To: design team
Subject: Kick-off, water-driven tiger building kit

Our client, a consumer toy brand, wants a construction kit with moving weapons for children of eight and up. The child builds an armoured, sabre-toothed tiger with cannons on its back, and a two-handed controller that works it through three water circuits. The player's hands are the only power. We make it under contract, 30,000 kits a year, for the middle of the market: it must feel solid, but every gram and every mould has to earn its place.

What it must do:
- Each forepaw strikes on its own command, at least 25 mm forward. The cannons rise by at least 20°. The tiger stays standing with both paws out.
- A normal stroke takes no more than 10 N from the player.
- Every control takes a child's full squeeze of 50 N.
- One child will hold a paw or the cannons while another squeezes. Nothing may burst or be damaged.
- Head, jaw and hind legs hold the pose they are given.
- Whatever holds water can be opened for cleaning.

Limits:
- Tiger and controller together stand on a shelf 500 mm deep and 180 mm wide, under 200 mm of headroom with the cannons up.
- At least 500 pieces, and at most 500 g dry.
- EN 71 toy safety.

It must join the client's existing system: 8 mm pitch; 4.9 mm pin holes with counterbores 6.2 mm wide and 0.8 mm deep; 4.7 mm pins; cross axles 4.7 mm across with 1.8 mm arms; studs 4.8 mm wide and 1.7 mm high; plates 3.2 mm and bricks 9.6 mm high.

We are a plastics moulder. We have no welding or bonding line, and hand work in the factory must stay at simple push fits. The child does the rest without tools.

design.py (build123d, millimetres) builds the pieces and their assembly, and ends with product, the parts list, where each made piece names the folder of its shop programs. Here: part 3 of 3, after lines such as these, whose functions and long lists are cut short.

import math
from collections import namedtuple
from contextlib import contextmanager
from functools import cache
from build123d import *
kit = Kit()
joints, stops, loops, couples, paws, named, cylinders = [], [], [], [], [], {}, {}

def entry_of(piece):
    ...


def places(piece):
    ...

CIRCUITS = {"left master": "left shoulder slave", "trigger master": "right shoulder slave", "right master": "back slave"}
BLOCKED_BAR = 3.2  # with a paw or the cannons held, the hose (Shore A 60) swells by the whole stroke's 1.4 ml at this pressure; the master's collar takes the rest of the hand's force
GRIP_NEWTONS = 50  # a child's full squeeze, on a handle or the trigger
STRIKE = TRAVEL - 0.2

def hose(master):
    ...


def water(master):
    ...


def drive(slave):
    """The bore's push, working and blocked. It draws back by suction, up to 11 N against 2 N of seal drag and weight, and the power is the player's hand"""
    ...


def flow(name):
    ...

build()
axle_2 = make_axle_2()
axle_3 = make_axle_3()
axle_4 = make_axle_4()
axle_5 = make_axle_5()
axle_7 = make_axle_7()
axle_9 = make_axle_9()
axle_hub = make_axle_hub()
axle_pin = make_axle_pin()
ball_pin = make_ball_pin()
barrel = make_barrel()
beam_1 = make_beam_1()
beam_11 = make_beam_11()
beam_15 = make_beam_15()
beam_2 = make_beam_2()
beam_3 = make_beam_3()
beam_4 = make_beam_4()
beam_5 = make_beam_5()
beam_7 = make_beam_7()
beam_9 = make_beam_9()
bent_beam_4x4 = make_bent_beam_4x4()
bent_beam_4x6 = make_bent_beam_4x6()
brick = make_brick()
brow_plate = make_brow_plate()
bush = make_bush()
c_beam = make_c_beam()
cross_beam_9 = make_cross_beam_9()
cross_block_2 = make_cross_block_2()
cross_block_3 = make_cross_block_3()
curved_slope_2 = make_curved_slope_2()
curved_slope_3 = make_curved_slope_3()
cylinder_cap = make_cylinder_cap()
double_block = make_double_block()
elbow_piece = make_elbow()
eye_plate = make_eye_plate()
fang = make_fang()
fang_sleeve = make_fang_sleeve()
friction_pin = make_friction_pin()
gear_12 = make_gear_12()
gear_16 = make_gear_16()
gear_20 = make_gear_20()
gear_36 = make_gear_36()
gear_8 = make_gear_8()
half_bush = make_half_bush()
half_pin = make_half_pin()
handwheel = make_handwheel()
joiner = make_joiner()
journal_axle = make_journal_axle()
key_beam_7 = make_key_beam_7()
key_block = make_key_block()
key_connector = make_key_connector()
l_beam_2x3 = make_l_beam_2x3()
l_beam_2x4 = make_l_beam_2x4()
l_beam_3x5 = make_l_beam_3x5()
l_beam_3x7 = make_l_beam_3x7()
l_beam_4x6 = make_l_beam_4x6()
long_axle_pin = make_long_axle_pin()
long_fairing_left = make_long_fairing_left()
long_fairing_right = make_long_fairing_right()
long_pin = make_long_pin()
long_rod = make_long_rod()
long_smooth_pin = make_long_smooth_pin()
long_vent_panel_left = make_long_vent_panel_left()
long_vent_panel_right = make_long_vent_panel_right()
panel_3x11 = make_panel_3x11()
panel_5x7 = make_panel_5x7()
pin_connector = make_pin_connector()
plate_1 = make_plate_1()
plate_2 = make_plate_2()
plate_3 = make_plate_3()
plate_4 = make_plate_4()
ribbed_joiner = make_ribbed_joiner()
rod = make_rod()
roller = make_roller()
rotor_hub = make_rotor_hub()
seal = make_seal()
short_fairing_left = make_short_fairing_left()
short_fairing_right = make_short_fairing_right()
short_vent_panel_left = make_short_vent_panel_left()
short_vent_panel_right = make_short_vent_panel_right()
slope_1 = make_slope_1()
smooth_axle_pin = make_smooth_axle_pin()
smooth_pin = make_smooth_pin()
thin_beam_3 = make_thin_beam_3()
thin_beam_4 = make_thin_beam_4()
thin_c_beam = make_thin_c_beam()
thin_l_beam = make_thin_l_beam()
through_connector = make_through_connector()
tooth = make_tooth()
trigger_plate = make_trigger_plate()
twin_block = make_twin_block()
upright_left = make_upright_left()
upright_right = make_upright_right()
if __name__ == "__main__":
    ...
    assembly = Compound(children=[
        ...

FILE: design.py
        *[place * axle_2 for place in places("Axle 2 tan")],  # Axle 2 tan
        *[place * axle_3 for place in places("Axle 3 black")],  # Axle 3 black
        *[place * axle_3 for place in places("Axle 3 green")],  # Axle 3 green
        *[place * axle_3 for place in places("Axle 3 red")],  # Axle 3 red
        *[place * axle_3 for place in places("Axle 3 tan")],  # Axle 3 tan
        *[place * axle_4 for place in places("Axle 4 black")],  # Axle 4 black
        *[place * axle_5 for place in places("Axle 5 black")],  # Axle 5 black
        *[place * axle_5 for place in places("Axle 5 grey")],  # Axle 5 grey
        *[place * axle_5 for place in places("Axle 5 steel")],  # Axle 5 steel
        *[place * axle_7 for place in places("Axle 7 grey")],  # Axle 7 grey
        *[place * axle_9 for place in places("Axle 9 blue")],  # Axle 9 blue
        *[place * axle_hub for place in places("Axle hub black")],  # Axle hub black
        *[place * axle_pin for place in places("Axle pin black")],  # Axle pin black
        *[place * axle_pin for place in places("Axle pin blue")],  # Axle pin blue
        *[place * axle_pin for place in places("Axle pin tan")],  # Axle pin tan
        *[place * ball_pin for place in places("Ball pin orange")],  # Ball pin orange
        *[place * barrel for place in places("Barrel teal")],  # Barrel teal
        *[place * beam_1 for place in places("Beam 1 black")],  # Beam 1 black
        *[place * beam_1 for place in places("Beam 1 orange")],  # Beam 1 orange
        *[place * beam_11 for place in places("Beam 11 black")],  # Beam 11 black
        *[place * beam_15 for place in places("Beam 15 black")],  # Beam 15 black
        *[place * beam_2 for place in places("Beam 2 black")],  # Beam 2 black
        *[place * beam_2 for place in places("Beam 2 orange")],  # Beam 2 orange
        *[place * beam_3 for place in places("Beam 3 black")],  # Beam 3 black
        *[place * beam_3 for place in places("Beam 3 orange")],  # Beam 3 orange
        *[place * beam_4 for place in places("Beam 4 black")],  # Beam 4 black
        *[place * beam_5 for place in places("Beam 5 black")],  # Beam 5 black
        *[place * beam_5 for place in places("Beam 5 orange")],  # Beam 5 orange
        *[place * beam_7 for place in places("Beam 7 black")],  # Beam 7 black
        *[place * beam_7 for place in places("Beam 7 orange")],  # Beam 7 orange
        *[place * beam_9 for place in places("Beam 9 black")],  # Beam 9 black
        *[place * bent_beam_4x4 for place in places("Bent beam 4x4 grey")],  # Bent beam 4x4 grey
        *[place * bent_beam_4x4 for place in places("Bent beam 4x4 orange")],  # Bent beam 4x4 orange
        *[place * bent_beam_4x6 for place in places("Bent beam 4x6 orange")],  # Bent beam 4x6 orange
        *[place * brick for place in places("Brick orange")],  # Brick orange
        *[place * brow_plate for place in places("Brow plate orange")],  # Brow plate orange
        *[place * bush for place in places("Bush black")],  # Bush black
        *[place * bush for place in places("Bush grey")],  # Bush grey
        *[place * bush for place in places("Bush orange")],  # Bush orange
        *[place * c_beam for place in places("C beam black")],  # C beam black
        *[place * cross_beam_9 for place in places("Cross beam 9 black")],  # Cross beam 9 black
        *[place * cross_block_2 for place in places("Cross block 2 black")],  # Cross block 2 black
        *[place * cross_block_2 for place in places("Cross block 2 grey")],  # Cross block 2 grey
        *[place * cross_block_2 for place in places("Cross block 2 orange")],  # Cross block 2 orange
        *[place * cross_block_3 for place in places("Cross block 3 black")],  # Cross block 3 black
        *[place * curved_slope_2 for place in places("Curved slope 2 orange")],  # Curved slope 2 orange
        *[place * curved_slope_3 for place in places("Curved slope 3 white")],  # Curved slope 3 white
        *[place * cylinder_cap for place in places("Cylinder cap teal")],  # Cylinder cap teal
        *[place * double_block for place in places("Double block grey")],  # Double block grey
        *[place * elbow_piece for place in places("Elbow orange")],  # Elbow orange
        *[place * eye_plate for place in places("Eye plate green")],  # Eye plate green
        *[place * fang_sleeve for place in places("Fang sleeve grey")],  # Fang sleeve grey
        *[place * fang for place in places("Fang white")],  # Fang white
        *[place * friction_pin for place in places("Friction pin black")],  # Friction pin black
        *[place * friction_pin for place in places("Friction pin blue")],  # Friction pin blue
        *[place * gear_12 for place in places("Gear 12 slate")],  # Gear 12 slate
        *[place * gear_16 for place in places("Gear 16 white")],  # Gear 16 white
        *[place * gear_20 for place in places("Gear 20 slate")],  # Gear 20 slate
        *[place * gear_36 for place in places("Gear 36 slate")],  # Gear 36 slate
        *[place * gear_8 for place in places("Gear 8 slate")],  # Gear 8 slate
        *[place * half_bush for place in places("Half bush black")],  # Half bush black
        *[place * half_bush for place in places("Half bush grey")],  # Half bush grey
        *[place * half_bush for place in places("Half bush orange")],  # Half bush orange
        *[place * half_pin for place in places("Half pin blue")],  # Half pin blue
        *[place * handwheel for place in places("Handwheel grey")],  # Handwheel grey
        *[place * joiner for place in places("Joiner black")],  # Joiner black
        *[place * joiner for place in places("Joiner orange")],  # Joiner orange
        *[place * journal_axle for place in places("Journal axle steel")],  # Journal axle steel
        *[place * key_beam_7 for place in places("Key beam 7 grey")],  # Key beam 7 grey
        *[place * key_beam_7 for place in places("Key beam 7 orange")],  # Key beam 7 orange
        *[place * key_block for place in places("Key block black")],  # Key block black
        *[place * key_block for place in places("Key block grey")],  # Key block grey
        *[place * key_block for place in places("Key block orange")],  # Key block orange
        *[place * key_block for place in places("Key block slate")],  # Key block slate
        *[place * key_connector for place in places("Key connector black")],  # Key connector black
        *[place * l_beam_2x3 for place in places("L beam 2x3 black")],  # L beam 2x3 black
        *[place * l_beam_2x4 for place in places("L beam 2x4 black")],  # L beam 2x4 black
        *[place * l_beam_2x4 for place in places("L beam 2x4 orange")],  # L beam 2x4 orange
        *[place * l_beam_3x5 for place in places("L beam 3x5 black")],  # L beam 3x5 black
        *[place * l_beam_3x5 for place in places("L beam 3x5 orange")],  # L beam 3x5 orange
        *[place * l_beam_3x7 for place in places("L beam 3x7 black")],  # L beam 3x7 black
        *[place * l_beam_3x7 for place in places("L beam 3x7 orange")],  # L beam 3x7 orange
        *[place * l_beam_4x6 for place in places("L beam 4x6 black")],  # L beam 4x6 black
        *[place * long_axle_pin for place in places("Long axle pin black")],  # Long axle pin black
        *[place * long_axle_pin for place in places("Long axle pin blue")],  # Long axle pin blue
        *[place * long_fairing_left for place in places("Long fairing left amber")],  # Long fairing left amber
        *[place * long_fairing_left for place in places("Long fairing left grey")],  # Long fairing left grey
        *[place * long_fairing_left for place in places("Long fairing left orange")],  # Long fairing left orange
        *[place * long_fairing_right for place in places("Long fairing right amber")],  # Long fairing right amber
        *[place * long_fairing_right for place in places("Long fairing right grey")],  # Long fairing right grey
        *[place * long_fairing_right for place in places("Long fairing right orange")],  # Long fairing right orange
        *[place * long_pin for place in places("Long pin black")],  # Long pin black
        *[place * long_pin for place in places("Long pin blue")],  # Long pin blue
        *[place * long_rod for place in places("Long rod black")],  # Long rod black
        *[place * long_smooth_pin for place in places("Long smooth pin tan")],  # Long smooth pin tan
        *[place * long_vent_panel_left for place in places("Long vent panel left amber")],  # Long vent panel left amber
        *[place * long_vent_panel_left for place in places("Long vent panel left black")],  # Long vent panel left black
        *[place * long_vent_panel_right for place in places("Long vent panel right amber")],  # Long vent panel right amber
        *[place * long_vent_panel_right for place in places("Long vent panel right black")],  # Long vent panel right black
        *[place * panel_3x11 for place in places("Panel 3x11 black")],  # Panel 3x11 black
        *[place * panel_5x7 for place in places("Panel 5x7 black")],  # Panel 5x7 black
        *[place * pin_connector for place in places("Pin connector orange")],  # Pin connector orange
        *[place * plate_1 for place in places("Plate 1 orange")],  # Plate 1 orange
        *[place * plate_2 for place in places("Plate 2 orange")],  # Plate 2 orange
        *[place * plate_3 for place in places("Plate 3 orange")],  # Plate 3 orange
        *[place * plate_4 for place in places("Plate 4 orange")],  # Plate 4 orange
        *[place * ribbed_joiner for place in places("Ribbed joiner turquoise")],  # Ribbed joiner turquoise
        *[place * rod for place in places("Rod black")],  # Rod black
        *[place * roller for place in places("Roller black")],  # Roller black
        *[place * rotor_hub for place in places("Rotor hub grey")],  # Rotor hub grey
        *[place * seal for place in places("Seal black")],  # Seal black
        *[place * short_fairing_left for place in places("Short fairing left grey")],  # Short fairing left grey
        *[place * short_fairing_left for place in places("Short fairing left orange")],  # Short fairing left orange
        *[place * short_fairing_right for place in places("Short fairing right grey")],  # Short fairing right grey
        *[place * short_fairing_right for place in places("Short fairing right orange")],  # Short fairing right orange
        *[place * short_vent_panel_left for place in places("Short vent panel left amber")],  # Short vent panel left amber
        *[place * short_vent_panel_right for place in places("Short vent panel right amber")],  # Short vent panel right amber
        *[place * slope_1 for place in places("Slope 1 orange")],  # Slope 1 orange
        *[place * slope_1 for place in places("Slope 1 white")],  # Slope 1 white
        *[place * smooth_axle_pin for place in places("Smooth axle pin tan")],  # Smooth axle pin tan
        *[place * smooth_pin for place in places("Smooth pin tan")],  # Smooth pin tan
        *[place * thin_c_beam for place in places("Thin C beam black")],  # Thin C beam black
        *[place * thin_l_beam for place in places("Thin L beam black")],  # Thin L beam black
        *[place * thin_beam_3 for place in places("Thin beam 3 black")],  # Thin beam 3 black
        *[place * thin_beam_3 for place in places("Thin beam 3 grey")],  # Thin beam 3 grey
        *[place * thin_beam_4 for place in places("Thin beam 4 black")],  # Thin beam 4 black
        *[place * thin_beam_4 for place in places("Thin beam 4 grey")],  # Thin beam 4 grey
        *[place * through_connector for place in places("Through connector black")],  # Through connector black
        *[place * tooth for place in places("Tooth grey")],  # Tooth grey
        *[place * tooth for place in places("Tooth orange")],  # Tooth orange
        *[place * tooth for place in places("Tooth yellow")],  # Tooth yellow
        *[place * trigger_plate for place in places("Trigger plate black")],  # Trigger plate black
        *[place * twin_block for place in places("Twin block grey")],  # Twin block grey
        *[place * upright_left for place in places("Upright left black")],  # Upright left black
        *[place * upright_right for place in places("Upright right black")],  # Upright right black
    ])

    product = {
        "name": "Hydraulic tiger building kit",
        "yearly": 30000,
        "pieces": {piece: entry_of(piece) for piece in sorted({copy.piece for copy in kit.copies})},
        "bodies": {body: [copy.name for copy in kit.copies if copy.body == body] for body in dict.fromkeys(copy.body for copy in kit.copies)},
        "joins": kit.joins,
        "joints": joints,
        "stops": stops,
        "loops": loops,
        "couples": couples + [{"follows": master, "drive": slave, "ratio": -1, "cable": True} for master, slave in CIRCUITS.items()],
        "drives": [drive(slave) for slave in CIRCUITS.values()],
        "tools": paws,  # they strike, and carry nothing
        "cables": [line(master) for master in CIRCUITS for line in (hose, water)],
        "order": kit.steps,
        "show": [
            {"move": {"left shoulder slave": STRIKE, "jaw": 35, "neck": -12}, "seconds": 1.2},
            {"move": {"left shoulder slave": 0, "right shoulder slave": STRIKE}, "seconds": 1},
            {"move": {"right shoulder slave": 0, "back slave": STRIKE}, "seconds": 1.2},
            {"move": {"left shoulder slave": STRIKE, "back slave": 0}, "seconds": 1.2},
            {"move": {"left shoulder slave": 0, "jaw": 0, "neck": 0}, "seconds": 1.2},
        ],
        "spec": {
            "size": [150, None, 145],
            "grams": 449,
            "flows": [flow(name) for name in cylinders],
            "loads": [{"in": end.barrel, "bar": 2 * BLOCKED_BAR} for end in cylinders.values()] + [{"joint": control, "newtons": GRIP_NEWTONS} for control in ("left handle", "right handle", "trigger master")],
        },
    }
